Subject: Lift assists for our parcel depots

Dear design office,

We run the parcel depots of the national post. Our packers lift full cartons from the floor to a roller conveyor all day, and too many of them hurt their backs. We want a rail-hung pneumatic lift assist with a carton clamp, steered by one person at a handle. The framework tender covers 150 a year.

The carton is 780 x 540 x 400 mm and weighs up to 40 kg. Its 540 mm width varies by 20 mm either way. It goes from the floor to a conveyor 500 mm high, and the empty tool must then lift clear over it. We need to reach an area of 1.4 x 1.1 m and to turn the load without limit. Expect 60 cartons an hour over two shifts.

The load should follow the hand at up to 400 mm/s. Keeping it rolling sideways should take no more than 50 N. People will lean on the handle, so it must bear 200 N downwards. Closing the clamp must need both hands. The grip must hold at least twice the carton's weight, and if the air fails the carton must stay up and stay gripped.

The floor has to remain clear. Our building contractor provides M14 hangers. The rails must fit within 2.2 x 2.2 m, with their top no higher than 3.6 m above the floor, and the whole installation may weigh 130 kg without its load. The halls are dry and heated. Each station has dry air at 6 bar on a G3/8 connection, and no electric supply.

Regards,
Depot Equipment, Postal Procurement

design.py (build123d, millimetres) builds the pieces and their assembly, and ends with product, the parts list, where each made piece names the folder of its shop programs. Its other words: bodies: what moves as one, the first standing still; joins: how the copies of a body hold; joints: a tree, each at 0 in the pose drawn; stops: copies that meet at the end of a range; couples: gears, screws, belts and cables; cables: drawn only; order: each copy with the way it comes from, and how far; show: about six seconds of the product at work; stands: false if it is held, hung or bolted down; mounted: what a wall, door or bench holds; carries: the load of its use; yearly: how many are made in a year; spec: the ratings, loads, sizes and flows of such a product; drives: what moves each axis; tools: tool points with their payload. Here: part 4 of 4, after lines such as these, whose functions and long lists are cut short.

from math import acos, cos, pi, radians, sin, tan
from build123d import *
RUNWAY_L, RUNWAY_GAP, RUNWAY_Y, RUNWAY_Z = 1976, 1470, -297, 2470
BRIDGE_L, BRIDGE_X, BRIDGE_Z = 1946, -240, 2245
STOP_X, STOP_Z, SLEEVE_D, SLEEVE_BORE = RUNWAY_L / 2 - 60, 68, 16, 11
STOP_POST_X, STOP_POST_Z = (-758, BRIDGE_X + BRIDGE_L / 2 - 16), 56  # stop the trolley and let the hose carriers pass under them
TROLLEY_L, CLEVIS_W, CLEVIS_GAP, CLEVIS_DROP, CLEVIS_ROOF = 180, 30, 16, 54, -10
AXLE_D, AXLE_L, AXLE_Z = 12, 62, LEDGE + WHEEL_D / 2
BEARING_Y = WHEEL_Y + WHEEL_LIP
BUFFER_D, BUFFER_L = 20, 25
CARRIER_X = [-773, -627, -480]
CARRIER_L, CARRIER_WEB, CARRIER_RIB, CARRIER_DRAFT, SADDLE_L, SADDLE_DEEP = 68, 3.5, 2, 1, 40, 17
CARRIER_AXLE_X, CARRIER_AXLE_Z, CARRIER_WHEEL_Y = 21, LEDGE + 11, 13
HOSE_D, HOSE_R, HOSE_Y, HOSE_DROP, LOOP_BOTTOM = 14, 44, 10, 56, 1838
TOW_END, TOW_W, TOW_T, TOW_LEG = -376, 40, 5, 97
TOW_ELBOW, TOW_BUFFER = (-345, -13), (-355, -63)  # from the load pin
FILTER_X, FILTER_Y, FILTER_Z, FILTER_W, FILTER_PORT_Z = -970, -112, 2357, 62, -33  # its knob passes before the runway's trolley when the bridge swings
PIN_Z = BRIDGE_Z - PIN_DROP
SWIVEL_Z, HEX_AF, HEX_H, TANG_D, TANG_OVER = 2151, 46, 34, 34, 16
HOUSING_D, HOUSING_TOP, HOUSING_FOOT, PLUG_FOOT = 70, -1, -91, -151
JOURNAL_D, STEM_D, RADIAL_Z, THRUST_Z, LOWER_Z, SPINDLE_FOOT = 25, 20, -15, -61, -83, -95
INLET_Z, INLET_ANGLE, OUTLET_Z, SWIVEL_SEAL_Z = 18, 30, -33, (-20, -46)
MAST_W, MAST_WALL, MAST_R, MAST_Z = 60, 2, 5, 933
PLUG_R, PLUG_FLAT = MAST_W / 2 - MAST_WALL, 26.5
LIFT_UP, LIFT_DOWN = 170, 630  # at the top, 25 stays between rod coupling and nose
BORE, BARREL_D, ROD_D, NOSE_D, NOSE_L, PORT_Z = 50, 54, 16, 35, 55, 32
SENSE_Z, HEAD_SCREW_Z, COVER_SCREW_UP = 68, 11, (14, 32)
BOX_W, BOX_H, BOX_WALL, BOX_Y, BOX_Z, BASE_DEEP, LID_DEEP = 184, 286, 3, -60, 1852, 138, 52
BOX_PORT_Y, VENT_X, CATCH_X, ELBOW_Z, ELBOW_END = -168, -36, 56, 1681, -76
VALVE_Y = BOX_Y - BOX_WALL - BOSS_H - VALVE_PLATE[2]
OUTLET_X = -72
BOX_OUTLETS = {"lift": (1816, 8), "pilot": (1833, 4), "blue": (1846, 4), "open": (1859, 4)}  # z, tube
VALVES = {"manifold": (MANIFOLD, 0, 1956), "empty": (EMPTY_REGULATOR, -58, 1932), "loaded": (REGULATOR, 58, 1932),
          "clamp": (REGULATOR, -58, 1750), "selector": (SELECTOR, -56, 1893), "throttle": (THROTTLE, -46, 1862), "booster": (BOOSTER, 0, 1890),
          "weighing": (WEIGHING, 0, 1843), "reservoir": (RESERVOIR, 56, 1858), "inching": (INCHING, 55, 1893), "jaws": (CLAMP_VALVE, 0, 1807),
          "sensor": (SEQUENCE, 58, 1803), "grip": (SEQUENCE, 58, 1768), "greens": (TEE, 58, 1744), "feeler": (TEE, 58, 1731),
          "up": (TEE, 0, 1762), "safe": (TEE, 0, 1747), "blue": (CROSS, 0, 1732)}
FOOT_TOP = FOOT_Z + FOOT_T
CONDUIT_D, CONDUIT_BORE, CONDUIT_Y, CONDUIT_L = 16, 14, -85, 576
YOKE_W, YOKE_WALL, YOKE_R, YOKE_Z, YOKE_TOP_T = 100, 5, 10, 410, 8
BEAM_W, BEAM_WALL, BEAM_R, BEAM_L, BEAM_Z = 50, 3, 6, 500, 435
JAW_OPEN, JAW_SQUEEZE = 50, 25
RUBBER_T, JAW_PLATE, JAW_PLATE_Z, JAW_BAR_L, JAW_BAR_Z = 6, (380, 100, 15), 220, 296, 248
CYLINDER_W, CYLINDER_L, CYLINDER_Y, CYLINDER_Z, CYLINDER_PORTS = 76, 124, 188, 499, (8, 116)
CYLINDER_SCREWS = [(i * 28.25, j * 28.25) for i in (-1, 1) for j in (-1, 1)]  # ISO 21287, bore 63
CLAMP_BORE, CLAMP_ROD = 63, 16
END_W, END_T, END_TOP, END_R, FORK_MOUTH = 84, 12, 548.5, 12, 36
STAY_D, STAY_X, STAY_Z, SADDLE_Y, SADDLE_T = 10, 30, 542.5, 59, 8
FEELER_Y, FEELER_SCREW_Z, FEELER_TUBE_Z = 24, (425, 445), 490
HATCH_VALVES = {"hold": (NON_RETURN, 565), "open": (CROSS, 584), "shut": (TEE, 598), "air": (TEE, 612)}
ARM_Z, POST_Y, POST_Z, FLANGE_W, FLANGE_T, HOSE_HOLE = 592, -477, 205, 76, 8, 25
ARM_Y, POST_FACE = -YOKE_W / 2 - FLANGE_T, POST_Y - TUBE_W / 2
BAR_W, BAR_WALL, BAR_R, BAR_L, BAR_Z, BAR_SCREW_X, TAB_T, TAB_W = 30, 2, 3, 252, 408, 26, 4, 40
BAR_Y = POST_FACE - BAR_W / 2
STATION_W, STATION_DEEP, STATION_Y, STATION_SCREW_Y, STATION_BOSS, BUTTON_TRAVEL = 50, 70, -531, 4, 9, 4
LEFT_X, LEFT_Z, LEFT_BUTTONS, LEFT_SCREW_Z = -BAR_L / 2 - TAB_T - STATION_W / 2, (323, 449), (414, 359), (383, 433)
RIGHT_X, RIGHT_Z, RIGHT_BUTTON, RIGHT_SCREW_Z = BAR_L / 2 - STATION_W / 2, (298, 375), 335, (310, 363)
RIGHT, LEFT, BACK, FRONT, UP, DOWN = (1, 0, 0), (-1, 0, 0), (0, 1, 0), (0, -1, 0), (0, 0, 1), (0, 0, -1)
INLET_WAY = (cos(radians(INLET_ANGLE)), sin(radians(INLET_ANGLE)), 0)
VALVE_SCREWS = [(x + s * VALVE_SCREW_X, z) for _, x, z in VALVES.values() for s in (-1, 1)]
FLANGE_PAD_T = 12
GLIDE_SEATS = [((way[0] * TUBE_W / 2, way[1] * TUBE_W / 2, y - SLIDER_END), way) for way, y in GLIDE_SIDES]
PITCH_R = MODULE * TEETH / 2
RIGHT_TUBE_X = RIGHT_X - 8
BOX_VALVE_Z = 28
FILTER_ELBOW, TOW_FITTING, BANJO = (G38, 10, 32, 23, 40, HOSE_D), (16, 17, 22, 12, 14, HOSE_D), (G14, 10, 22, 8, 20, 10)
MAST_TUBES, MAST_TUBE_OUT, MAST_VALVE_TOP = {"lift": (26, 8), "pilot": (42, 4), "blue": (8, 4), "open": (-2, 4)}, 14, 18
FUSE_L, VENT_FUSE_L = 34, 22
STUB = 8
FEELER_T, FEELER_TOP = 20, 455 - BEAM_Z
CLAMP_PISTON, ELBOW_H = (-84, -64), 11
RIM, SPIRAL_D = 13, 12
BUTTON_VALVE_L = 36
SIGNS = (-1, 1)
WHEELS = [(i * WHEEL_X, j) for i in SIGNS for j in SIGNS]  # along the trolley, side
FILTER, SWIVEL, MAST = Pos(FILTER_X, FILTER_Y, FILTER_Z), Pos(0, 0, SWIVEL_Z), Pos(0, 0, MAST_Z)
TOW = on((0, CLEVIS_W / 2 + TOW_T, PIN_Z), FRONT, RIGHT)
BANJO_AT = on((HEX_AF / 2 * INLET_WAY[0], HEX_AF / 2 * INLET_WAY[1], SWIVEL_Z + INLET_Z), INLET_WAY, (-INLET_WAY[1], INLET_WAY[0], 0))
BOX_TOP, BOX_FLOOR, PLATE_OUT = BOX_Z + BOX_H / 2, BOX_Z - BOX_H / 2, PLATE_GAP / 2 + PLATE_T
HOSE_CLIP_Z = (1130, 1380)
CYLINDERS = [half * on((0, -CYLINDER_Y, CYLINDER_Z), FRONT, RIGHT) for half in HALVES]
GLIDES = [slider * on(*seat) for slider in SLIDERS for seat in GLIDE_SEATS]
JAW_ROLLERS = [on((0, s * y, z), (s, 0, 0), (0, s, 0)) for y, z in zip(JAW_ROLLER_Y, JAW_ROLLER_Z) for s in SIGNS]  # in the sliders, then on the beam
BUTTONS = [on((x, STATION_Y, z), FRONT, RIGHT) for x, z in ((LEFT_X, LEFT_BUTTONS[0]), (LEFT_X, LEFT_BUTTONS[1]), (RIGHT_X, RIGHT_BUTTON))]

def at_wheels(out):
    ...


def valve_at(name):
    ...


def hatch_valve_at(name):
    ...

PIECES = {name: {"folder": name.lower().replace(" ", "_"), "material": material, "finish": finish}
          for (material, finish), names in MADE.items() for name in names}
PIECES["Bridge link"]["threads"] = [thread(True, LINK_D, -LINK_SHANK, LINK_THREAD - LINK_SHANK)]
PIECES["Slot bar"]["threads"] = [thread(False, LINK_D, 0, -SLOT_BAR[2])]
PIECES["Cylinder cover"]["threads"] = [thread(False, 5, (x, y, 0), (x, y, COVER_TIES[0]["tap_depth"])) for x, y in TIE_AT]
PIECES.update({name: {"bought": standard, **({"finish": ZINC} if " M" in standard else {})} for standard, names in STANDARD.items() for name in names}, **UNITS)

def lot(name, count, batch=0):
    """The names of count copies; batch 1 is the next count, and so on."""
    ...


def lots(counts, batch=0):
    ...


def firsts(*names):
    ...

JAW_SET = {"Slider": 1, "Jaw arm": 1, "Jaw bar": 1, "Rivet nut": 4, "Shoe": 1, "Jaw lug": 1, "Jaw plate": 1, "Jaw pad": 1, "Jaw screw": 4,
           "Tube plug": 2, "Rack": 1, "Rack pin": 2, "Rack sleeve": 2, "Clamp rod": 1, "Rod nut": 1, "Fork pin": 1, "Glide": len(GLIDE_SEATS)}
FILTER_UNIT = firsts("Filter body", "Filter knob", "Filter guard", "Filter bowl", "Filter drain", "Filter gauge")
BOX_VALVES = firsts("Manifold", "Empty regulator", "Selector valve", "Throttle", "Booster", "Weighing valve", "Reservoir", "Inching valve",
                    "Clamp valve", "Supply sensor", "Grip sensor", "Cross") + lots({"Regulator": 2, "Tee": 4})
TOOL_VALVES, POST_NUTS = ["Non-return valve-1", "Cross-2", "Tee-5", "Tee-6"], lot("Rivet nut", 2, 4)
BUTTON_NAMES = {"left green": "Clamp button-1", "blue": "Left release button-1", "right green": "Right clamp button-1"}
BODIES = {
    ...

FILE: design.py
    "tool": ["Tube plug-5", *TOOL_VALVES, *POST_NUTS,
             *firsts("Piston rod", "Piston", "Piston seal", "Wear band", "Piston washer", "Piston screw", "Rod coupling", "Coupling nut",
                     "Foot plate", "Guide socket", "Guide rod", "Guide cap", "Guide cap screw", "Guide screw", "Gusset", "Hose strip", "Conduit",
                     "Conduit plug", "Yoke", "Yoke top", "Flange pad", "Hatch", "Beam", "Rack guide", "Pinion axle", "Axle screw",
                     "Feeler valve", "Arm flange", "Handle arm", "Handle post", "Handle loop", "Crossbar", "Backing plate",
                     "Left tab", "Right hanger", "Left station", "Right station", "Right button valve"),
             *lots({"Foot screw": 4, "Gusset screw": 2, "Strip screw": 2, "Conduit clamp": 2, "Conduit nut": 2, "Yoke spacer": 2,
                    "Saddle": 2, "End plate": 2, "Clamp cylinder": 2, "Cylinder screw": 8, "Stay": 2, "Stay screw": 4,
                    "Guard": 2, "Hood": 2, "Side sheet": 4, "Hood screw": 8, "Cheek": 4, "Cheek pin": 2, "Hatch screw": 4,
                    "Hatch valve screw": 8, "Feeler screw": 2, "Flange screw": 4, "Loop clamp": 2, "Loop washer": 2, "Loop screw": 2,
                    "Bar sleeve": 2, "Crossbar screw": 2, "Station screw": 4, "Left button valve": 2, "Yoke grommet": 2})],
    "front jaw": lots(JAW_SET, 0), "rear jaw": lots(JAW_SET, 1), "pinion": ["Pinion-1"], "carton": ["Carton-1"],
    **{f"wheel {k}": [f"Load wheel-{k}", f"Wheel bearing outer-{k}"] for k in range(1, 13)},
    **{f"jaw roller {k + 1}": lots({"Jaw roller": 1, "Roller bush": 2}, k) for k in range(4)},
    **{f"carrier {k + 1}": lots({"Hose carrier": 1, "Carrier axle": 2, "Carrier nut": 2, "Carrier wheel": 4, "Cable tie": 1}, k) for k in range(3)},
    **{name: [copy] for name, copy in BUTTON_NAMES.items()},
}
JOINS = [
    *[[f"Roller pin-{k + 1}", f"Trolley body-{k // 2 + 1}", "press"] for k in range(6)],
    *[[f"Rack pin-{k + 1}", f"Slider-{k // 2 + 1}", "press"] for k in range(4)],
    *[[f"Wheel bearing outer-{k}", f"Load wheel-{k}", "press"] for k in range(1, 13)],
    *[[copy, "Swivel housing-1", "press"] for copy in firsts("Swivel bearing outer", "Lower bearing outer")],
    *[[copy, "Cylinder head-1", "press"] for copy in firsts("Rod bush", "Rod wiper")],
    *[[copy, f"Jaw roller-{k + 1}", "press"] for k in range(4) for copy in lot("Roller bush", 2, k)],
    *[[copy, f"Slider-{k + 1}", "press"] for k in range(2) for copy in lots({"Fork pin": 1, "Glide": len(GLIDE_SEATS)}, k)],
    *[[f"Cheek pin-{k // 2 + 1}", f"Cheek-{k + 1}", "press"] for k in range(4)],
    *[[f"Rivet nut-{k + 1}", f"Jaw bar-{k // 4 + 1}", "stake"] for k in range(8)], *[[nut, "Handle post-1", "stake"] for nut in POST_NUTS],
    ["Filter gauge-1", "Filter body-1", "press"],  # the gauge's glass comes fitted
    ["Valve wing-1", "Inlet valve-1", "press"], ["Valve wing-2", "Box valve-1", "press"],  # they come keyed to the stems and turn a quarter
    ["Tube plug-5", "Handle post-1", "press"], *[[f"Tube plug-{k + 1}", f"Jaw bar-{k // 2 + 1}", "press"] for k in range(4)],
    ["Guide plug-1", "Guide tube-1", "press"],
    ["Stop tube-1", "Cylinder head-1", "glue"], ["Bumper-1", "Stop tube-1", "glue"], ["Bumper-2", "Cylinder cover-1", "glue"],
    ["Conduit plug-1", "Conduit-1", "glue"], ["Nose collar-1", "Guide plate-1", "glue"],
    *[[clip, "Mast tube-1", "glue"] for clip in lot("Hose clip", 2)], *[[f"Jaw pad-{k}", f"Jaw plate-{k}", "glue"] for k in (1, 2)],
    ["Box lid-1", "Box base-1", "snap"], *[[clamp, "Conduit-1", "clamp"] for clamp in lot("Conduit clamp", 2)],
    *[[f"Cable tie-{k}", f"Hose carrier-{k}", "tie"] for k in (1, 2, 3)],
    ["Guide lug-1", "Guide tube-1", "clamp"], *[[copy, "Guide tube-1", "glue"] for copy in lot("Ball bushing", 2)],  # with retaining compound
    ["Spindle nut-1", "Spindle-1", "glue"],  # set to the bearing's play, with thread locker
    # fillet and butt welds, MAG on steel and TIG on the handle, made in jigs before coating
    *[[copy, "Mast tube-1", "weld"] for copy in lot("Mast pad", 4) + ["Guide lug-1"]],
    *[[copy, "Beam-1", "weld"] for copy in lots({"Yoke spacer": 2, "End plate": 2, "Saddle": 2, "Cheek": 4})],
    *[[copy, "Yoke-1", "weld"] for copy in lot("Yoke spacer", 2) + firsts("Flange pad", "Yoke top")],
    *[[f"{a}-{k}", f"{b}-{k}", "weld"] for k in (1, 2)
      for a, b in (("Jaw arm", "Slider"), ("Jaw bar", "Jaw arm"), ("Shoe", "Slider"), ("Jaw lug", "Shoe"))],
    ["Handle post-1", "Handle arm-1", "weld"], ["Arm flange-1", "Handle arm-1", "weld"],
    *[[copy, "Crossbar-1", "weld"] for copy in lot("Bar sleeve", 2) + firsts("Left tab", "Right hanger")],
    *[[clamp, "Handle loop-1", "weld"] for clamp in lot("Loop clamp", 2)],
]

# ---- Joints
BUFFER_REACH = TROLLEY_L / 2 + BUFFER_L
BRIDGE_RANGE = [RUNWAY_Y + s * (STOP_X - SLEEVE_D / 2 - BUFFER_REACH) for s in SIGNS]
PARKED = [BRIDGE_X - BRIDGE_L / 2 + (k + 0.5) * CARRIER_L for k in range(3)]  # the carriers, pushed together
TROLLEY_RANGE = [x - s * (SLEEVE_D / 2 + BUFFER_REACH) for x, s in zip(STOP_POST_X, SIGNS)]
CARRIER_SHARE = [(parked - x) / TROLLEY_RANGE[0] for parked, x in zip(PARKED, CARRIER_X)]
RACK_FEED = radians(PITCH_R)  # mm a degree


def joint(name, kind, parent, body, at, axis, span=None, **more):
    return {"name": name, "type": kind, "on": parent, "moves": body, "at": at, "axis": axis, **({"range": span} if span else {}), **more}


JOINTS = [
    joint("bridge", "slide", "runways", "bridge", (BRIDGE_X, 0, RUNWAY_Z + AXLE_Z), BACK, BRIDGE_RANGE),
    joint("trolley", "slide", "bridge", "trolley", (0, 0, BRIDGE_Z + AXLE_Z), RIGHT, TROLLEY_RANGE),
    joint("swivel", "hinge", "trolley", "mast", (0, 0, SWIVEL_Z + RADIAL_Z), UP),
    joint("lift", "slide", "mast", "tool", (0, 0, MAST_Z), UP, [-LIFT_DOWN, LIFT_UP]),
    joint("clamp", "slide", "tool", "front jaw", (0, -BEAM_L / 3, BEAM_Z), FRONT, [-JAW_SQUEEZE, JAW_OPEN]),
    joint("pinion", "hinge", "tool", "pinion", (0, 0, BEAM_Z), RIGHT),
    joint("rear jaw", "slide", "tool", "rear jaw", (0, BEAM_L / 3, BEAM_Z), BACK, [-JAW_SQUEEZE, JAW_OPEN]),
    joint("carton", "slide", "tool", "carton", (0, 0, JAW_PLATE_Z), DOWN, [0, LIFT_DOWN], loose=True, holds_by=["Jaw pad-1", "Carton-1"]),
    *[joint(f"wheel {k + 1}", "hinge", "bridge" if k < 8 else "trolley", f"wheel {k + 1}", tuple(place.position), LEFT if k < 8 else BACK)
      for k, place in enumerate(at_wheels(BEARING_Y + 5))],
    *[joint(f"jaw roller {k + 1}", "hinge", parent, f"jaw roller {k + 1}", tuple(JAW_ROLLERS[k].position), RIGHT)
      for k, parent in enumerate(("front jaw", "rear jaw", "tool", "tool"))],
    *[joint(f"carrier {k + 1}", "slide", "bridge", f"carrier {k + 1}", (x, 0, BRIDGE_Z + CARRIER_AXLE_Z), RIGHT, [share * end for end in TROLLEY_RANGE])
      for k, (x, share) in enumerate(zip(CARRIER_X, CARRIER_SHARE))],
    # a spring in each valve pushes its button back out
    *[joint(name, "slide", "tool", name, tuple(place.position), BACK, [0, BUTTON_TRAVEL], holds_by="hand") for name, place in zip(BUTTON_NAMES, BUTTONS)],
]
COUPLES = [
    {"follows": "pinion", "drive": "clamp", "ratio": 1 / RACK_FEED, "between": ["Pinion-1", "Rack-1"]},
    {"follows": "rear jaw", "drive": "pinion", "ratio": RACK_FEED, "between": ["Rack-2", "Pinion-1"]},
    # the hose tows the carriers out one by one, and the tow arm pushes them home
    *[{"follows": f"carrier {k + 1}", "drive": "trolley", "ratio": share, "cable": True} for k, share in enumerate(CARRIER_SHARE)],
]
END_STOPS = [{"joint": name, "at": at, "between": pair} for name, at, pair in (
    ("bridge", BRIDGE_RANGE[0], ["Buffer-1", "Stop sleeve-1"]), ("bridge", BRIDGE_RANGE[1], ["Buffer-2", "Stop sleeve-2"]),
    ("trolley", TROLLEY_RANGE[0], ["Buffer-5", "Stop post-1"]), ("trolley", TROLLEY_RANGE[1], ["Buffer-6", "Stop post-2"]),
    ("lift", -LIFT_DOWN, ["Piston-1", "Bumper-1"]), ("lift", LIFT_UP, ["Piston-1", "Bumper-2"]),
    ("clamp", -JAW_SQUEEZE, ["Clamp rod-1", "Clamp cylinder-1"]), ("clamp", JAW_OPEN, ["Clamp rod-1", "Clamp cylinder-1"]))]


# ---- Order of assembly
def put(copies, way=None, travel=40, **more):
    return {"put": [copies] if isinstance(copies, str) else copies, **({"from": way, "travel": travel} if way else {}), **more}


def group(name, *steps):
    return {"group": name, "steps": list(steps)}


def times(way, s):
    return tuple(s * v for v in way)


def trolley_steps(k):
    along, across = (BACK, LEFT) if k < 2 else (RIGHT, BACK)
    steps = [put(lot("Trolley body", 1, k)), put(lot("Side roller", 2, k), across), put(lot("Roller pin", 2, k), DOWN, 95),
             put(lot("Wheel axle", 2, k), across, 70)]
    for n, (_, s) in enumerate(WHEELS, 4 * k + 1):
        out = times(across, s)
        steps += [put(f"Wheel spacer-{n}", out), group(f"wheel {n}", put(f"Load wheel-{n}"), put([f"Wheel bearing inner-{n}", f"Wheel bearing outer-{n}"], out)),
                  put(f"@wheel {n}", out)]
    return [*steps, put(lot("Wheel clip", 4, k), DOWN, 20), *[put(buffer, times(along, s)) for buffer, s in zip(lot("Buffer", 2, k), SIGNS)]]


def cap_steps(k, along):
    return [step for n, s in enumerate(SIGNS, 2 * k) for step in (put(lot("End cap", 1, n), times(along, s)), put(lot("Cap screw", 4, n), times(along, s)))]


def runway_steps(k):
    return [group(f"trolley {k + 1}", *trolley_steps(k)), put(f"@trolley {k + 1}", BACK, 850),
            *[put(sleeve, (0, s, 0), 90) for sleeve, s in zip(lot("Stop sleeve", 2, k), SIGNS)],
            put(lot("Stop bolt", 2, k), RIGHT, 120), put(lot("Stop nut", 2, k), LEFT), *cap_steps(k, BACK)]


def carrier_steps(k):
    wheels = lot("Carrier wheel", 4, k)
    return [group(f"carrier {k + 1}", put(lot("Hose carrier", 1, k)), put(wheels[::2], FRONT), put(lot("Carrier axle", 2, k), FRONT, 60),
                  put(wheels[1::2], BACK), put(lot("Carrier nut", 2, k), BACK)),
            put(f"@carrier {k + 1}", LEFT, 800)]


def roller_steps(k, way, travel):
    bushes = lot("Roller bush", 2, k)[::2 * (k % 2) - 1]
    return [group(f"jaw roller {k + 1}", put(f"Jaw roller-{k + 1}"), put(bushes[0], LEFT), put(bushes[1], RIGHT)), put(f"@jaw roller {k + 1}", way, travel)]


def clamp_half_steps(k):
    out, inward = (FRONT, BACK) if k == 0 else (BACK, FRONT)
    plugs, n, count = lot("Tube plug", 2, k)[::1 - 2 * k], k + 1, len(GLIDE_SEATS)
    glides = [put(copy, tuple(round(v) for v in place.z_axis.direction), 10) for copy, place in zip(lot("Glide", count, k), GLIDES[k * count:])]
    return [group(f"jaw {n}", put(f"Slider-{n}"), put(f"Jaw arm-{n}", DOWN), put(f"Jaw bar-{n}", DOWN), put(f"Shoe-{n}", UP), put(f"Jaw lug-{n}", UP),
                  put(lot("Rivet nut", 4, k), inward), put(f"Jaw plate-{n}", inward), put(lot("Jaw screw", 4, k), inward), put(f"Jaw pad-{n}", inward),
                  put(plugs[0], LEFT), put(plugs[1], RIGHT), put(f"Rack-{n}", inward, 115), put(lot("Rack sleeve", 2, k), inward, 105),
                  put(lot("Rack pin", 2, k), UP if k == 0 else DOWN, 45), *roller_steps(k, inward, 175), put(f"Fork pin-{n}", RIGHT, 45), *glides),
            put(f"@jaw {n}", out, 340), put(f"Rod nut-{n}", out)]


def cylinder_steps(k):
    out = (0, 25.5 * SIGNS[k], 0)
    return [put([f"Clamp cylinder-{k + 1}", f"Clamp rod-{k + 1}"], UP, 100),
            *[put(screw, path=[out, (-SIGNS[k] * x, 0, 0)]) for screw, (x, _) in zip(lot("Cylinder screw", 4, k), CYLINDER_SCREWS)]]


def cover_steps(k):
    out, sheets, screws = FRONT if k == 0 else BACK, lot("Side sheet", 2, k)[::1 - 2 * k], lot("Hood screw", 4, k)[::1 - 2 * k]
    return [put(f"Guard-{k + 1}", UP, 90), put(lot("Stay screw", 2, k), out), put(f"Hood-{k + 1}", UP, 70),
            put(sheets[0], LEFT), put(screws[:2], LEFT), put(sheets[1], RIGHT), put(screws[2:], RIGHT)]


BRIDGE_STEPS = [
    put("Bridge rail-1"), put("Stop post-1", DOWN, 130), put("Post screw-1", UP),
    put("Slot bar-1", LEFT, 320), put("Slot bar-2", RIGHT, 320), put(lot("Link plate", 2), UP), put(lot("Link screw", 4), UP),
    put(lot("Bridge link", 2), UP), *carrier_steps(2), *carrier_steps(1), *carrier_steps(0),
    group("trolley 3", *trolley_steps(2)), put("@trolley 3", RIGHT, 870),
    put("Stop post-2", DOWN, 130), put("Post screw-2", UP), *cap_steps(2, RIGHT),
    put("Filter bracket-1", FRONT), put(lot("Bracket screw", 2), FRONT), put(FILTER_UNIT, DOWN, 170), put("Filter nut-1", UP, 60),
    put("Filter elbow-1", RIGHT), put("Inlet valve-1", LEFT), put("Valve wing-1", UP)]
LIFT_STEPS = [  # the rod goes in from below and the barrel over from above, so that both cup seals meet a lead-in heel first
    put("Cylinder head-1"), put("Rod seal-1", DOWN, 60), put("Rod bush-1", DOWN, 60), put("Rod wiper-1", DOWN), put("Head seal-1", UP),
    put("Stop tube-1", UP), put("Bumper-1", UP), put("Piston rod-1", DOWN, 870),
    group("piston", put("Piston-1"), put("Piston seal-1", DOWN), put("Wear band-1", in_place="wound")), put("@piston", UP),
    put("Piston washer-1", UP), put("Piston screw-1", UP, 60), put("Barrel-1", UP, 760),
    group("cover", put("Cylinder cover-1"), put("Bumper-2", DOWN), put("Vent fuse-1", UP), put("Silencer-1", UP)), put("@cover", UP),
    put(lot("Tie rod", 4), DOWN), put("Guide plate-1", DOWN, 280), put(lot("Tie nut", 4), DOWN)]
SWIVEL_STEPS = [
    put("Swivel housing-1"), put("Swivel seal-1", UP), put("Swivel seal-2", DOWN, 110), put(firsts("Swivel bearing inner", "Swivel bearing outer"), UP),
    put("Spindle-1", UP, 100), put(firsts("Thrust shaft washer", "Thrust housing washer"), DOWN, 110), put("Spindle spacer-1", DOWN, 100),
    put(firsts("Lower bearing inner", "Lower bearing outer"), DOWN, 90), put("Spindle nut-1", DOWN, 90), put("Spindle plug-1", DOWN, 80),
    put("Swivel inlet-1", INLET_WAY), put("Swivel outlet-1", FRONT)]
MAST_STEPS = [
    put("Mast tube-1"), put(lot("Mast pad", 2), FRONT), put(lot("Mast pad", 2, 1), BACK), put("Guide lug-1", LEFT),
    group("lift cylinder", *LIFT_STEPS), put("@lift cylinder", DOWN, 1110), put(lot("Cover screw", 2), BACK), put(lot("Cover screw", 2, 1), LEFT),
    put("Head screw-1", LEFT, 20), put("Head screw-2", BACK, 20), put("Port plug-1", RIGHT), put("Check valve-1", BACK), put("Flow fuse-1", UP),
    put("Interlock valve-1", BACK), put(lot("Hose clip", 2), BACK),
    group("swivel", *SWIVEL_STEPS), put("@swivel", UP, 100), put(lot("Swivel screw", 2), BACK), put(lot("Swivel screw", 2, 1), LEFT),
    group("guide tube", put("Guide tube-1"), put("Ball bushing-2", DOWN, 280), put("Bushing spacer-1", DOWN, 250), put("Ball bushing-1", DOWN)),
    put("Guide bush-1", UP), put("@guide tube", UP, 700), put("Lug screw-1", LEFT), put("Nose collar-1", DOWN, 250),
    put("Slotted plate-2", BACK), put(lot("Plate spacer", 6), FRONT, 90),
    put(lot("Plate washer", 12)[4:], BACK), put(lot("Plate screw", 12)[4:], BACK),
    put("Slotted plate-1", FRONT), put(lot("Plate washer", 4), FRONT), put(lot("Plate screw", 4), FRONT),
    put(lot("Box spacer", 4), FRONT), put("Box base-1", FRONT),
    group("valves", put("Valve plate-1"), put(lots({"Lift grommet": 1, "Pilot grommet": 3}), FRONT), put(BOX_VALVES, FRONT),
          put(lot("Valve screw", len(VALVE_SCREWS)), BACK)), put("@valves", FRONT, 150),
    put(lot("Box washer", 4), FRONT), put(lot("Box screw", 4), FRONT, 60), put("Box valve-1", UP), put("Bulkhead nut-2", DOWN, 20), put("Valve wing-2", UP),
    put("Box vent-1", UP), put("Box elbow-1", DOWN), put("Elbow nut-1", UP, 20), put("Box lid-1", FRONT)]
FOOT_STEPS = [
    put("Foot plate-1"), put("Rod coupling-1", UP), put("Coupling nut-1", UP), put("Guide socket-1", UP), put("Guide rod-1", UP, 60), put("Guide screw-1", DOWN, 50),
    put("Gusset-1", UP), put(lot("Gusset screw", 2), DOWN), put("Hose strip-1", FRONT), put(lot("Strip screw", 2), FRONT),
    put(lot("Conduit clamp", 2), FRONT), put(lot("Conduit nut", 2), BACK), put("Conduit-1", UP, 520), put("Conduit plug-1", UP)]
HANDLE_STEPS = [
    put("Handle arm-1"), put("Handle post-1", DOWN), put("Arm flange-1", BACK), put(POST_NUTS, FRONT), put("Tube plug-5", DOWN),
    group("crossbar", put("Crossbar-1"), put(lot("Bar sleeve", 2), FRONT), put("Left tab-1", LEFT), put("Right hanger-1", RIGHT),
          put(firsts("Left station", "Left release button", "Clamp button") + lot("Left button valve", 2), LEFT),
          put(firsts("Right station", "Right button valve", "Right clamp button"), LEFT), put(lot("Station screw", 4), RIGHT)),
    put("@crossbar", FRONT, 60), put("Backing plate-1", BACK), put(lot("Crossbar screw", 2), FRONT, 90),
    group("loop", put("Handle loop-1"), put(lot("Loop clamp", 2), FRONT)), put("@loop", FRONT, 70),
    put(lot("Loop washer", 2), FRONT), put(lot("Loop screw", 2), FRONT)]
CLAMP_STEPS = [
    put("Beam-1"), put("Yoke spacer-1", RIGHT), put("Yoke spacer-2", LEFT), put("Yoke-1", UP, 70), put("Flange pad-1", UP, 80), put("Yoke top-1", UP),
    put(lots({"End plate": 2, "Saddle": 2, "Cheek": 4}), UP), put(lot("Yoke grommet", 2), LEFT),
    put("Rack guide-1", FRONT, 300), *roller_steps(2, UP, 50), *roller_steps(3, UP, 50), put(lot("Cheek pin", 2), RIGHT, 55),
    put("Feeler valve-1", LEFT), put(lot("Feeler screw", 2), LEFT), *cylinder_steps(0), *cylinder_steps(1),
    *[put(stay, path=[(s * (FORK_MOUTH / 2 - STAY_D / 2 - 0.5 - STAY_X), 0, 0), (0, 400, 0)]) for stay, s in zip(lot("Stay", 2), SIGNS)],
    *clamp_half_steps(0), *clamp_half_steps(1),
    put("Pinion-1", LEFT, 90), put("Pinion axle-1", LEFT, 110), put("Axle screw-1", RIGHT),
    *cover_steps(0), *cover_steps(1), group("handle", *HANDLE_STEPS), put("@handle", FRONT, 60), put(lot("Flange screw", 4), FRONT)]
ORDER = [
    put(lot("Runway rail", 2)), *runway_steps(0), *runway_steps(1),
    group("bridge", *BRIDGE_STEPS), put("@bridge", DOWN, 80), put(lot("Load pin", 2), RIGHT, 50), put(lot("Pin clip", 2), DOWN, 25),
    group("mast", *MAST_STEPS), put("@mast", DOWN, 60), put("Load pin-3", FRONT, 50), put("Pin clip-3", DOWN, 25),
    put(lot("Clevis sleeve", 2), DOWN), put(lot("Tow bolt", 2), FRONT, 60), put("Tow arm-1", BACK), put(lot("Tow nut", 2), BACK),
    put("Tow elbow-1", FRONT), put(firsts("Bulkhead nut", "Tow buffer"), BACK),
    group("foot", *FOOT_STEPS), put("@foot", DOWN, 950),  # held there while the piston rod is screwed on by its flats and the nut is locked
    put("Guide cap-1", UP, 220), put("Guide cap screw-1", UP, 220), put("Guide plug-1", UP),
    group("clamp", *CLAMP_STEPS), put("@clamp", DOWN), put(lot("Foot screw", 4), UP),
    # the tool's tubes are drawn out through the window and plugged in before the hatch goes on
    group("hatch", put("Hatch-1"), put(TOOL_VALVES, RIGHT), put(lot("Hatch valve screw", 8), LEFT)), put("@hatch", LEFT), put(lot("Hatch screw", 4), LEFT),
    put(lot("Cable tie", 3), in_place="tied"), put("Carton-1", RIGHT, 620)]


# ---- Air lines
def at(body, point, way):
    return [body, tuple(round(v, 2) for v in Vector(point)), tuple(round(v, 3) for v in Vector(way).normalized())]


def mouth(body, place, point, way, s=1):
    """A port on a placed piece; s = -1 where the tube arrives."""
    start = (place * Pos(point)).position
    return at(body, start, ((place * Pos(Vector(point) + Vector(way))).position - start) * s)


def tube(d, colour, *points):
    return {"d": d, "finish": colour, "through": list(points)}


def box_port(valve, port, s=1):
    _, _, depth, ports = VALVES[valve][0]
    return mouth("mast", valve_at(valve), (*ports[port][:2], depth + STUB), UP, s)


def box_tube(d, start, end, bow):
    """From one port in the box to another, in a bow toward the lid."""
    a, b = Vector(box_port(*start)[1]), Vector(box_port(*end)[1])
    middle = Vector((a.X + b.X) / 2, min(a.Y, b.Y) - bow, (a.Z + b.Z) / 2)
    return tube(d, AIR, box_port(*start), at("mast", middle, (b.X - a.X, 0, b.Z - a.Z)), box_port(*end, -1))


def elbow_tube(d, start, x, y):
    return tube(d, AIR, box_port(*start), at("mast", (x, BOX_PORT_Y + y, BOX_FLOOR + 10), DOWN), at("mast", (x, BOX_PORT_Y + y, BOX_FLOOR + 2), DOWN))


def mast_tube_line(name, start, front, gap_x, rear, turn):
    """Out of the box's back, between mast and guide tube, and down the mast's back to the valves on the cylinder's head."""
    x, (z, d), (across, _) = OUTLET_X, BOX_OUTLETS[name], MAST_TUBES[name]
    top = MAST_Z + MAST_VALVE_TOP + {"lift": PORT_Z + FUSE_L, "pilot": PORT_Z}.get(name, SENSE_Z)
    port, run_y = box_port(*start), PLUG_R + MAST_TUBE_OUT
    return tube(d, HOSE, port, at("mast", ((port[1][0] + x) / 2, -142 - 24 * (d < 6), (port[1][2] + z) / 2), (x - port[1][0], 0, z - port[1][2])),
                at("mast", (x, VALVE_Y - 36, z), BACK), at("mast", (x, BOX_Y + 4, z), BACK), at("mast", (*front, z - 32), DOWN),
                at("mast", (gap_x, 0, 1742), (0, 1, -1.5)), at("mast", (*rear, 1692), DOWN), at("mast", (*rear, 1555), DOWN),
                at("mast", (*turn, 1480), (1, 0.2, -3)), at("mast", (-across, run_y, HOSE_CLIP_Z[1] + 20), DOWN),
                at("mast", (-across, run_y, HOSE_CLIP_Z[0]), DOWN), at("mast", (-across, run_y, top), DOWN))


def festoon():
    """Up to each carrier on its right, over the saddle, and down across itself."""
    crown = BRIDGE_Z - HOSE_DROP
    start = mouth("bridge", FILTER, (FILTER_W / 2 + FILTER_ELBOW[3], 0, FILTER_PORT_Z - FILTER_ELBOW[4]), DOWN)
    points = [start, at("bridge", (start[1][0], FILTER_Y + 30, 2000), (0, 0.2, -1))]
    for k, (x, low) in enumerate(zip(CARRIER_X, (-845, -707, -544))):
        body = f"carrier {k + 1}"
        points += [at(body, (low, -16 * (k == 0), LOOP_BOTTOM), RIGHT), at(body, (x + 22, -8, 1950), (0.32, 0, 1)), at(body, (x + HOSE_R, HOSE_Y, crown - HOSE_R), UP),
                   at(body, (x, HOSE_Y, crown), LEFT), at(body, (x - HOSE_R, HOSE_Y, crown - HOSE_R), DOWN), at(body, (x - 28, HOSE_Y, 1950), (0.3, 0, -1))]
    end = mouth("trolley", TOW, (TOW_ELBOW[0] + TOW_FITTING[4], TOW_ELBOW[1], TOW_T + TOW_FITTING[3]), RIGHT, -1)
    return tube(HOSE_D, HOSE, *points, at("trolley", (-428, 0, LOOP_BOTTOM), RIGHT), at("trolley", (-330, 0, 1960), (0.33, 0, 1)),
                at("trolley", (end[1][0] + HOSE_R, 3, end[1][2] - HOSE_R - 4), UP), end)


def spiral():
    """Six bonded tubes, coiled to give the lift its stroke."""
    top, bottom, r, quarters = ELBOW_Z - 16.5, FOOT_TOP + CONDUIT_L + 12, 3 * SPIRAL_D, 27
    drop = (top - bottom - 210) / (quarters - 2)
    heights = [top - 70, *(top - 105 - k * drop for k in range(quarters - 1)), bottom + 70]
    coil = [at("mast" if k < quarters / 2 else "tool", (10 - r * cos(k * pi / 2), CONDUIT_Y - 10 - r * sin(k * pi / 2), z),
               (r * sin(k * pi / 2), -r * cos(k * pi / 2), -1.5 * r if k in (0, quarters) else -drop / (pi / 2))) for k, z in enumerate(heights)]
    return tube(SPIRAL_D, "clear", at("mast", (0, CONDUIT_Y, top), DOWN), *coil, at("tool", (0, CONDUIT_Y, bottom), DOWN))


def hatch_port(valve, port, s=1):
    _, _, depth, ports = HATCH_VALVES[valve][0]
    return mouth("tool", hatch_valve_at(valve), (*ports[port][:2], depth + STUB), UP, s)


def hatch_tube(start, end, bow):
    a, b = Vector(hatch_port(*start)[1]), Vector(hatch_port(*end)[1])
    return tube(4, AIR, hatch_port(*start), at("tool", (a + b) / 2 + (bow, 0, 0), (0, b.Y - a.Y, b.Z - a.Z)), hatch_port(*end, -1))


def down_conduit(name, way, z):
    """From the connector down the conduit and into the handle arm, where it turns along way."""
    x, y = BUNDLE[name]
    return [at("tool", (x, CONDUIT_Y + y, FOOT_TOP + CONDUIT_L - 8), DOWN), at("tool", (x, CONDUIT_Y + y, ARM_Z + z + 20), DOWN),
            at("tool", (1.5 * x, CONDUIT_Y + y + 20 * way[1], ARM_Z + z), way)]


def through_flange(x, z, way):
    ends = (ARM_Y - 2, YOKE_WALL + FLANGE_PAD_T + 2 - YOKE_W / 2)
    return [at("tool", (x, y, ARM_Z + z), way) for y in ends[::way[1]]]


def down_handle(x, lane):
    """Along the arm, down the post and into the crossbar, above (1) or below (-1) its screws."""
    y = POST_Y - 4 * lane + 5
    return [at("tool", (x, POST_Y + 28, ARM_Z + 4 * lane - 6), FRONT), at("tool", (x, y, ARM_Z - 30), DOWN),
            at("tool", (x, y, BAR_Z + 22), DOWN), at("tool", (x, POST_FACE + 7, BAR_Z + 4 * lane), FRONT)]


def past_sleeve(side, y, lane, way):
    return at("tool", (side * (BAR_SCREW_X - 4), BAR_Y + y, BAR_Z + 10 * lane), way)


def to_button(k, port, y, lane):
    """Out of the crossbar's left end and round to the back of a button valve."""
    end = mouth("tool", BUTTONS[k], (0, 6 * port, -BUTTON_VALVE_L), DOWN, -1)
    z = BAR_Z + 5 * lane
    rise, back = end[1][2] - z, STATION_Y + STATION_DEEP - 7
    return [past_sleeve(-1, y, lane, LEFT), at("tool", (-BAR_SCREW_X - 12, BAR_Y + y, BAR_Z + 10 * lane), LEFT),
            at("tool", (-BAR_L / 2 - 1, BAR_Y + y, z), LEFT), at("tool", (LEFT_X + 17, BAR_Y + y + 12, z + rise / 6), (0, 40, rise)),
            at("tool", (LEFT_X + 17, back - 10, z + rise / 2), (0, 60, rise)), at("tool", (LEFT_X + 8, back, z + 0.75 * rise), (-40, 0, rise)),
            at("tool", (LEFT_X, back - 11, z + 0.95 * rise), (0, -120, rise)), end]


def to_right_button(port, y, lane):
    end = mouth("tool", BUTTONS[2], (0, 6 * port, -BUTTON_VALVE_L), DOWN, -1)
    x, z = RIGHT_TUBE_X - 3 * port, RIGHT_Z[1] - 14 - 2 * port
    return [past_sleeve(1, y, lane, RIGHT), at("tool", (x - 22, BAR_Y + y, BAR_Z + 10 * lane), RIGHT),
            at("tool", (x, BAR_Y + y, BAR_Z - 13), DOWN), at("tool", (x, BAR_Y + y, z + 15), DOWN), at("tool", (x, BAR_Y + y + 15, z), BACK),
            at("tool", (x + 2, STATION_Y + STATION_DEEP - 13 - 5 * port, (z + end[1][2]) / 2), (0.2, 0, -1)), end]


def backward(points):
    return [[body, point, times(way, -1)] for body, point, way in reversed(points)]


def into_yoke(name, x, z):
    return [*down_conduit(name, BACK, z), *through_flange(x, z, BACK)[1:]]


def button_line(port, x, z, side, lane):
    """From the air tee on the hatch through the flange at x and z, and down the handle."""
    return [hatch_port("air", port), *through_flange(x, z, FRONT), *down_handle(4 * side, lane)]


def cylinder_line(k, end, start, drop, *points):
    """From the hatch down at drop, and out to a clamp cylinder's port: end 0 is the rod's, 1 the cap's."""
    port = mouth("tool", CYLINDERS[k], (0, CYLINDER_W / 2 + ELBOW_H / 2, -CYLINDER_PORTS[end] - 4 - STUB), DOWN, -1)
    return tube(4, AIR, hatch_port(*start), at("tool", *drop), *[at("tool", p, port[2]) for p in points], port)


def feeler_run(port):
    """Down inside the yoke, through a grommet and into the feeler valve."""
    x, y, z = -YOKE_W / 2, FEELER_Y + 7 * port, FEELER_TUBE_Z
    return [at("tool", (-16, y, z + 35), DOWN), at("tool", (x + YOKE_WALL + 4, y, z), LEFT), at("tool", (x, y, z), LEFT),
            at("tool", (x - 12, y, z - 13), DOWN), at("tool", (x - FEELER_T / 2, y, BEAM_Z + FEELER_TOP + STUB), DOWN)]


# One supply: dry air at 6 bar into the G3/8 ball valve. Nothing is electric.
#   supply: filter-regulator > festoon (14) > tow arm > swivel (10) > box valve > manifold > regulators, booster and supply sensor
#   safe air: the supply sensor (5 bar) holds the check valve open and feeds the three buttons. Under 5 bar the lift is locked and
#     the buttons are dead; a hanging load is let down by the check valve's bleed button
#   float: selector > throttle > booster > weighing valve > flow fuse > check valve (8) > under the piston, with no needle in that line.
#     The selector gives the booster the empty regulator's pressure, or the reservoir's while the feeler line has air
#   grip: left green > right green > spiral > clamp valve shuts the jaws: clamp regulator > spiral > non-return valve on the hatch > rod ends.
#     Only the two cylinders lie behind the non-return valve. The feeler is fed before it, and its line has air only with a carton between shut jaws
#   raise: both greens held and the feeler line over 3.5 bar > grip sensor > the weighing valve joins cylinder and reservoir, and the inching
#     valve fills both from the loaded regulator, at 100 mm/s. The pressure rises only until the load lifts, whatever it weighs; let go,
#     the reservoir keeps that pressure and the load floats. The loaded regulator is the overload limit
#   lower: blue held > spiral > the inching valve lets cylinder and reservoir down to the empty regulator through its second needle, at 100 mm/s
#   open: blue > interlock > clamp valve > spiral > cap ends, and the non-return valve's pilot. The interlock sits in the cylinder's head,
#     behind the check valve, and passes only within 0.3 bar of the empty balance, when the carton rests
#   load lost: the feeler vents, the selector springs back to empty, and the throttle takes the booster down in 0.8 s. Past 0.6 m/s the vent
#     fuse shuts the air in over the piston, which stops the tool within 450, or brakes it to under 0.8 m/s at the bumper
#   lift tube lost: past 0.6 m/s the flow fuse on the check valve shuts
HOSE, AIR = "black rubber", "#3f8fd8 plastic"
BUNDLE = {name: (4.2 * cos(radians(30 + 60 * k)), 4.2 * sin(radians(30 + 60 * k)))  # places in the conduit
          for k, name in enumerate(("feeler", "air", "shut", "open", "greens", "blue"))}
CABLES = [
    festoon(),
    spiral(),
    tube(10, HOSE, mouth("trolley", TOW, (*TOW_ELBOW, TOW_T - TOW_FITTING[1]), DOWN), at("trolley", (TOW_ELBOW[0] + 34, 66, PIN_Z - 4), RIGHT),
         at("trolley", (-40, 66, SWIVEL_Z + INLET_Z), RIGHT), mouth("trolley", BANJO_AT, (BANJO[4], 0, BANJO[3]), RIGHT, -1)),
    tube(10, HOSE, mouth("mast", SWIVEL, (0, -HOUSING_D / 2 - 28, OUTLET_Z), FRONT), at("mast", (0, -102, 2070), DOWN),
         at("mast", (0, BOX_PORT_Y + 26, BOX_TOP + BOX_VALVE_Z), FRONT)),
    tube(10, AIR, at("mast", (0, BOX_PORT_Y, BOX_TOP - 16), DOWN), at("mast", (0, BOX_PORT_Y + 28, BOX_TOP - 44), BACK), box_port("manifold", "in", -1)),
    *[box_tube(*line) for line in (
        (6, ("manifold", "empty"), ("empty", "in"), 34), (6, ("manifold", "loaded"), ("loaded", "in"), 26),
        (6, ("manifold", "booster"), ("booster", "in"), 28), (6, ("manifold", "clamp"), ("clamp", "in"), 105),
        (4, ("manifold", "sensor"), ("sensor", "in"), 100), (4, ("manifold", "sense"), ("sensor", "sense"), 110),
        (6, ("empty", "out"), ("selector", "empty"), 21), (4, ("reservoir", "selector"), ("selector", "stored"), 40),
        (4, ("selector", "out"), ("throttle", "in"), 14), (4, ("throttle", "out"), ("booster", "pilot"), 16),
        (8, ("booster", "out"), ("weighing", "booster"), 30), (6, ("weighing", "reservoir"), ("reservoir", "weighing"), 24),
        (6, ("inching", "out"), ("reservoir", "inching"), 20), (6, ("loaded", "out"), ("inching", "raise"), 22),
        (6, ("inching", "lower"), ("empty", "return"), 75), (6, ("clamp", "out"), ("jaws", "in"), 38), (4, ("sensor", "out"), ("safe", 1), 46),
        (4, ("greens", 0), ("jaws", "greens"), 30), (4, ("greens", 2), ("grip", "in"), 18), (4, ("feeler", 0), ("selector", "pilot"), 92),
        (4, ("feeler", 2), ("grip", "sense"), 28), (4, ("grip", "out"), ("up", 2), 16), (4, ("up", 0), ("weighing", "up"), 56),
        (4, ("up", 1), ("inching", "up"), 66), (4, ("blue", 2), ("weighing", "down"), 62), (4, ("blue", 3), ("inching", "down"), 82))],
    mast_tube_line("lift", ("weighing", "lift"), (-70, -27), -52, (-55, 26), (-40, 38)),
    mast_tube_line("pilot", ("safe", 0), (-62, -26), -44, (-55, 34), (-50, 41)),
    mast_tube_line("blue", ("blue", 0), (-56, -26), -39, (-49, 33), (-30, 49)),
    mast_tube_line("open", ("jaws", "blue"), (-51, -28), -34, (-48.5, 23), (-27, 36)),
    *[elbow_tube(4, start, *BUNDLE[name]) for name, start in (("shut", ("jaws", "shut")), ("open", ("jaws", "open")), ("air", ("safe", 2)),
                                                              ("greens", ("greens", 1)), ("feeler", ("feeler", 1)), ("blue", ("blue", 1)))],
    tube(4, AIR, *into_yoke("air", 0, 8), hatch_port("air", 1, -1)),
    tube(4, AIR, *into_yoke("shut", -7, 3), hatch_port("shut", 0, -1)),
    tube(4, AIR, *into_yoke("open", -6, -3), hatch_port("open", 2, -1)),
    tube(4, AIR, *into_yoke("feeler", 7, 2), at("tool", (7, 0, ARM_Z - 28), (0, 0.3, -1)), *feeler_run(-1)),
    tube(4, AIR, hatch_port("shut", 2), at("tool", (0, 24, 572), DOWN), *feeler_run(1)),
    hatch_tube(("shut", 1), ("hold", "in"), 18), hatch_tube(("open", 1), ("hold", "pilot"), 14),
    tube(4, AIR, *button_line(2, 1, -8, -1, -1), *to_button(1, 1, 3, -1)),
    tube(4, AIR, *down_conduit("blue", FRONT, -2), *down_handle(4, -1), *to_button(1, -1, -3, -1)),
    tube(4, AIR, *button_line(0, 0, -2, -1, 1), *to_button(0, 1, 3, 1)),
    tube(4, AIR, *backward(to_button(0, -1, -3, 1)), *to_right_button(-1, -3, 1)),
    tube(4, AIR, *down_conduit("greens", FRONT, 4), *down_handle(4, 1), *to_right_button(1, 3, 1)),
    cylinder_line(0, 0, ("hold", "front"), ((4, -10, 553), (1, -0.7, -0.5)), (16, -34, 544), (14, -120, STAY_Z)),
    cylinder_line(0, 1, ("open", 0), ((-8, -20, 564), DOWN), (0, -44, STAY_Z)),
    cylinder_line(1, 0, ("hold", "rear"), ((4, 10, 553), (1, 0.7, -0.5)), (16, 34, 544), (14, 120, STAY_Z)),
    cylinder_line(1, 1, ("open", 3), ((-8, 20, 564), DOWN), (0, 44, STAY_Z)),
]

PAYLOAD, BAR = 40, 6
LIFT_BAR, CLAMP_BAR = 4.5, 4  # the loaded and the clamp regulator; the 30 kg tool floats at 1.7 bar, and with 40 kg at 3.9
LIFT_FORCE, CLAMP_FORCE = (round(bar / 10 * pi / 4 * (bore ** 2 - rod ** 2)) for bar, bore, rod in ((LIFT_BAR, BORE, ROD_D), (CLAMP_BAR, CLAMP_BORE, CLAMP_ROD)))
PAD_FORCE = round(3 * PAYLOAD * 9.81 / (2 * 0.6))  # two rubber pads hold three times the carton's weight
CLEAR = 300  # the jaws rise so far over the carton that they have set down

product = {
    "name": "Rail-hung pneumatic lift assist with carton clamp",
    "yearly": 150,
    "pieces": PIECES, "bodies": BODIES, "joins": JOINS, "joints": JOINTS, "stops": END_STOPS, "couples": COUPLES,
    # the lift's brake is the check valve that shuts its air in; the rear jaw has a like cylinder of its own, and the racks only keep step
    "drives": [{"joint": "lift", "by": ["Barrel-1", "Piston-1"], "rated": LIFT_FORCE, "peak": LIFT_FORCE, "speed": 400, "brake": True},
               {"joint": "clamp", "by": ["Clamp cylinder-1", "Clamp rod-1"], "rated": CLAMP_FORCE, "peak": CLAMP_FORCE, "speed": 40}],
    "tools": [{"on": "Beam-1", "at": (0, 0, JAW_PLATE_Z), "payload_kg": PAYLOAD}],
    "cables": CABLES, "order": ORDER,
    "show": [{"move": {"bridge": -850, "trolley": -450, "swivel": 90}, "seconds": 1.6},
             {"move": {"blue": BUTTON_TRAVEL, "lift": -LIFT_DOWN}, "seconds": 1},
             {"move": {"clamp": JAW_OPEN}, "seconds": 0.5},
             {"move": {"blue": 0, "lift": CLEAR - LIFT_DOWN, "carton": CLEAR}, "seconds": 0.6},
             {"move": {"lift": -LIFT_DOWN, "carton": 0}, "seconds": 0.6},
             {"move": {"left green": BUTTON_TRAVEL, "right green": BUTTON_TRAVEL, "clamp": 0}, "seconds": 0.5},
             {"move": {"lift": LIFT_UP}, "seconds": 1.2},
             {"move": {"left green": 0, "right green": 0, "bridge": 0, "trolley": 0, "swivel": 0, "lift": 0}, "seconds": 1.5}],
    "carries": [{"on": lot("Jaw plate", 2), "newtons": round(PAYLOAD * 9.81)}],
    # it hangs from the ceiling, with the carton in the air: the floor lies LIFT_DOWN under Z = 0
    "stands": False, "mounted": lot("Runway rail", 2),
    "spec": {"grams": 105000,
             "mates": [["Inlet valve-1", "G3/8"]],
             "work": [{"drive": "clamp", "by": "fluid", "out": "rear jaw", "travel": JAW_OPEN + JAW_SQUEEZE, "newtons": PAD_FORCE, "rated": CLAMP_FORCE}],
             "loads": [{"in": "Barrel-1", "bar": BAR}],
             "flows": [{"of": "air", "bar": BAR, "bore": 6, "in": tuple((BANJO_AT * Pos(0, 0, -5)).position),
                        "out": (0, 5 - HOUSING_D / 2, SWIVEL_Z + OUTLET_Z)}]},
}
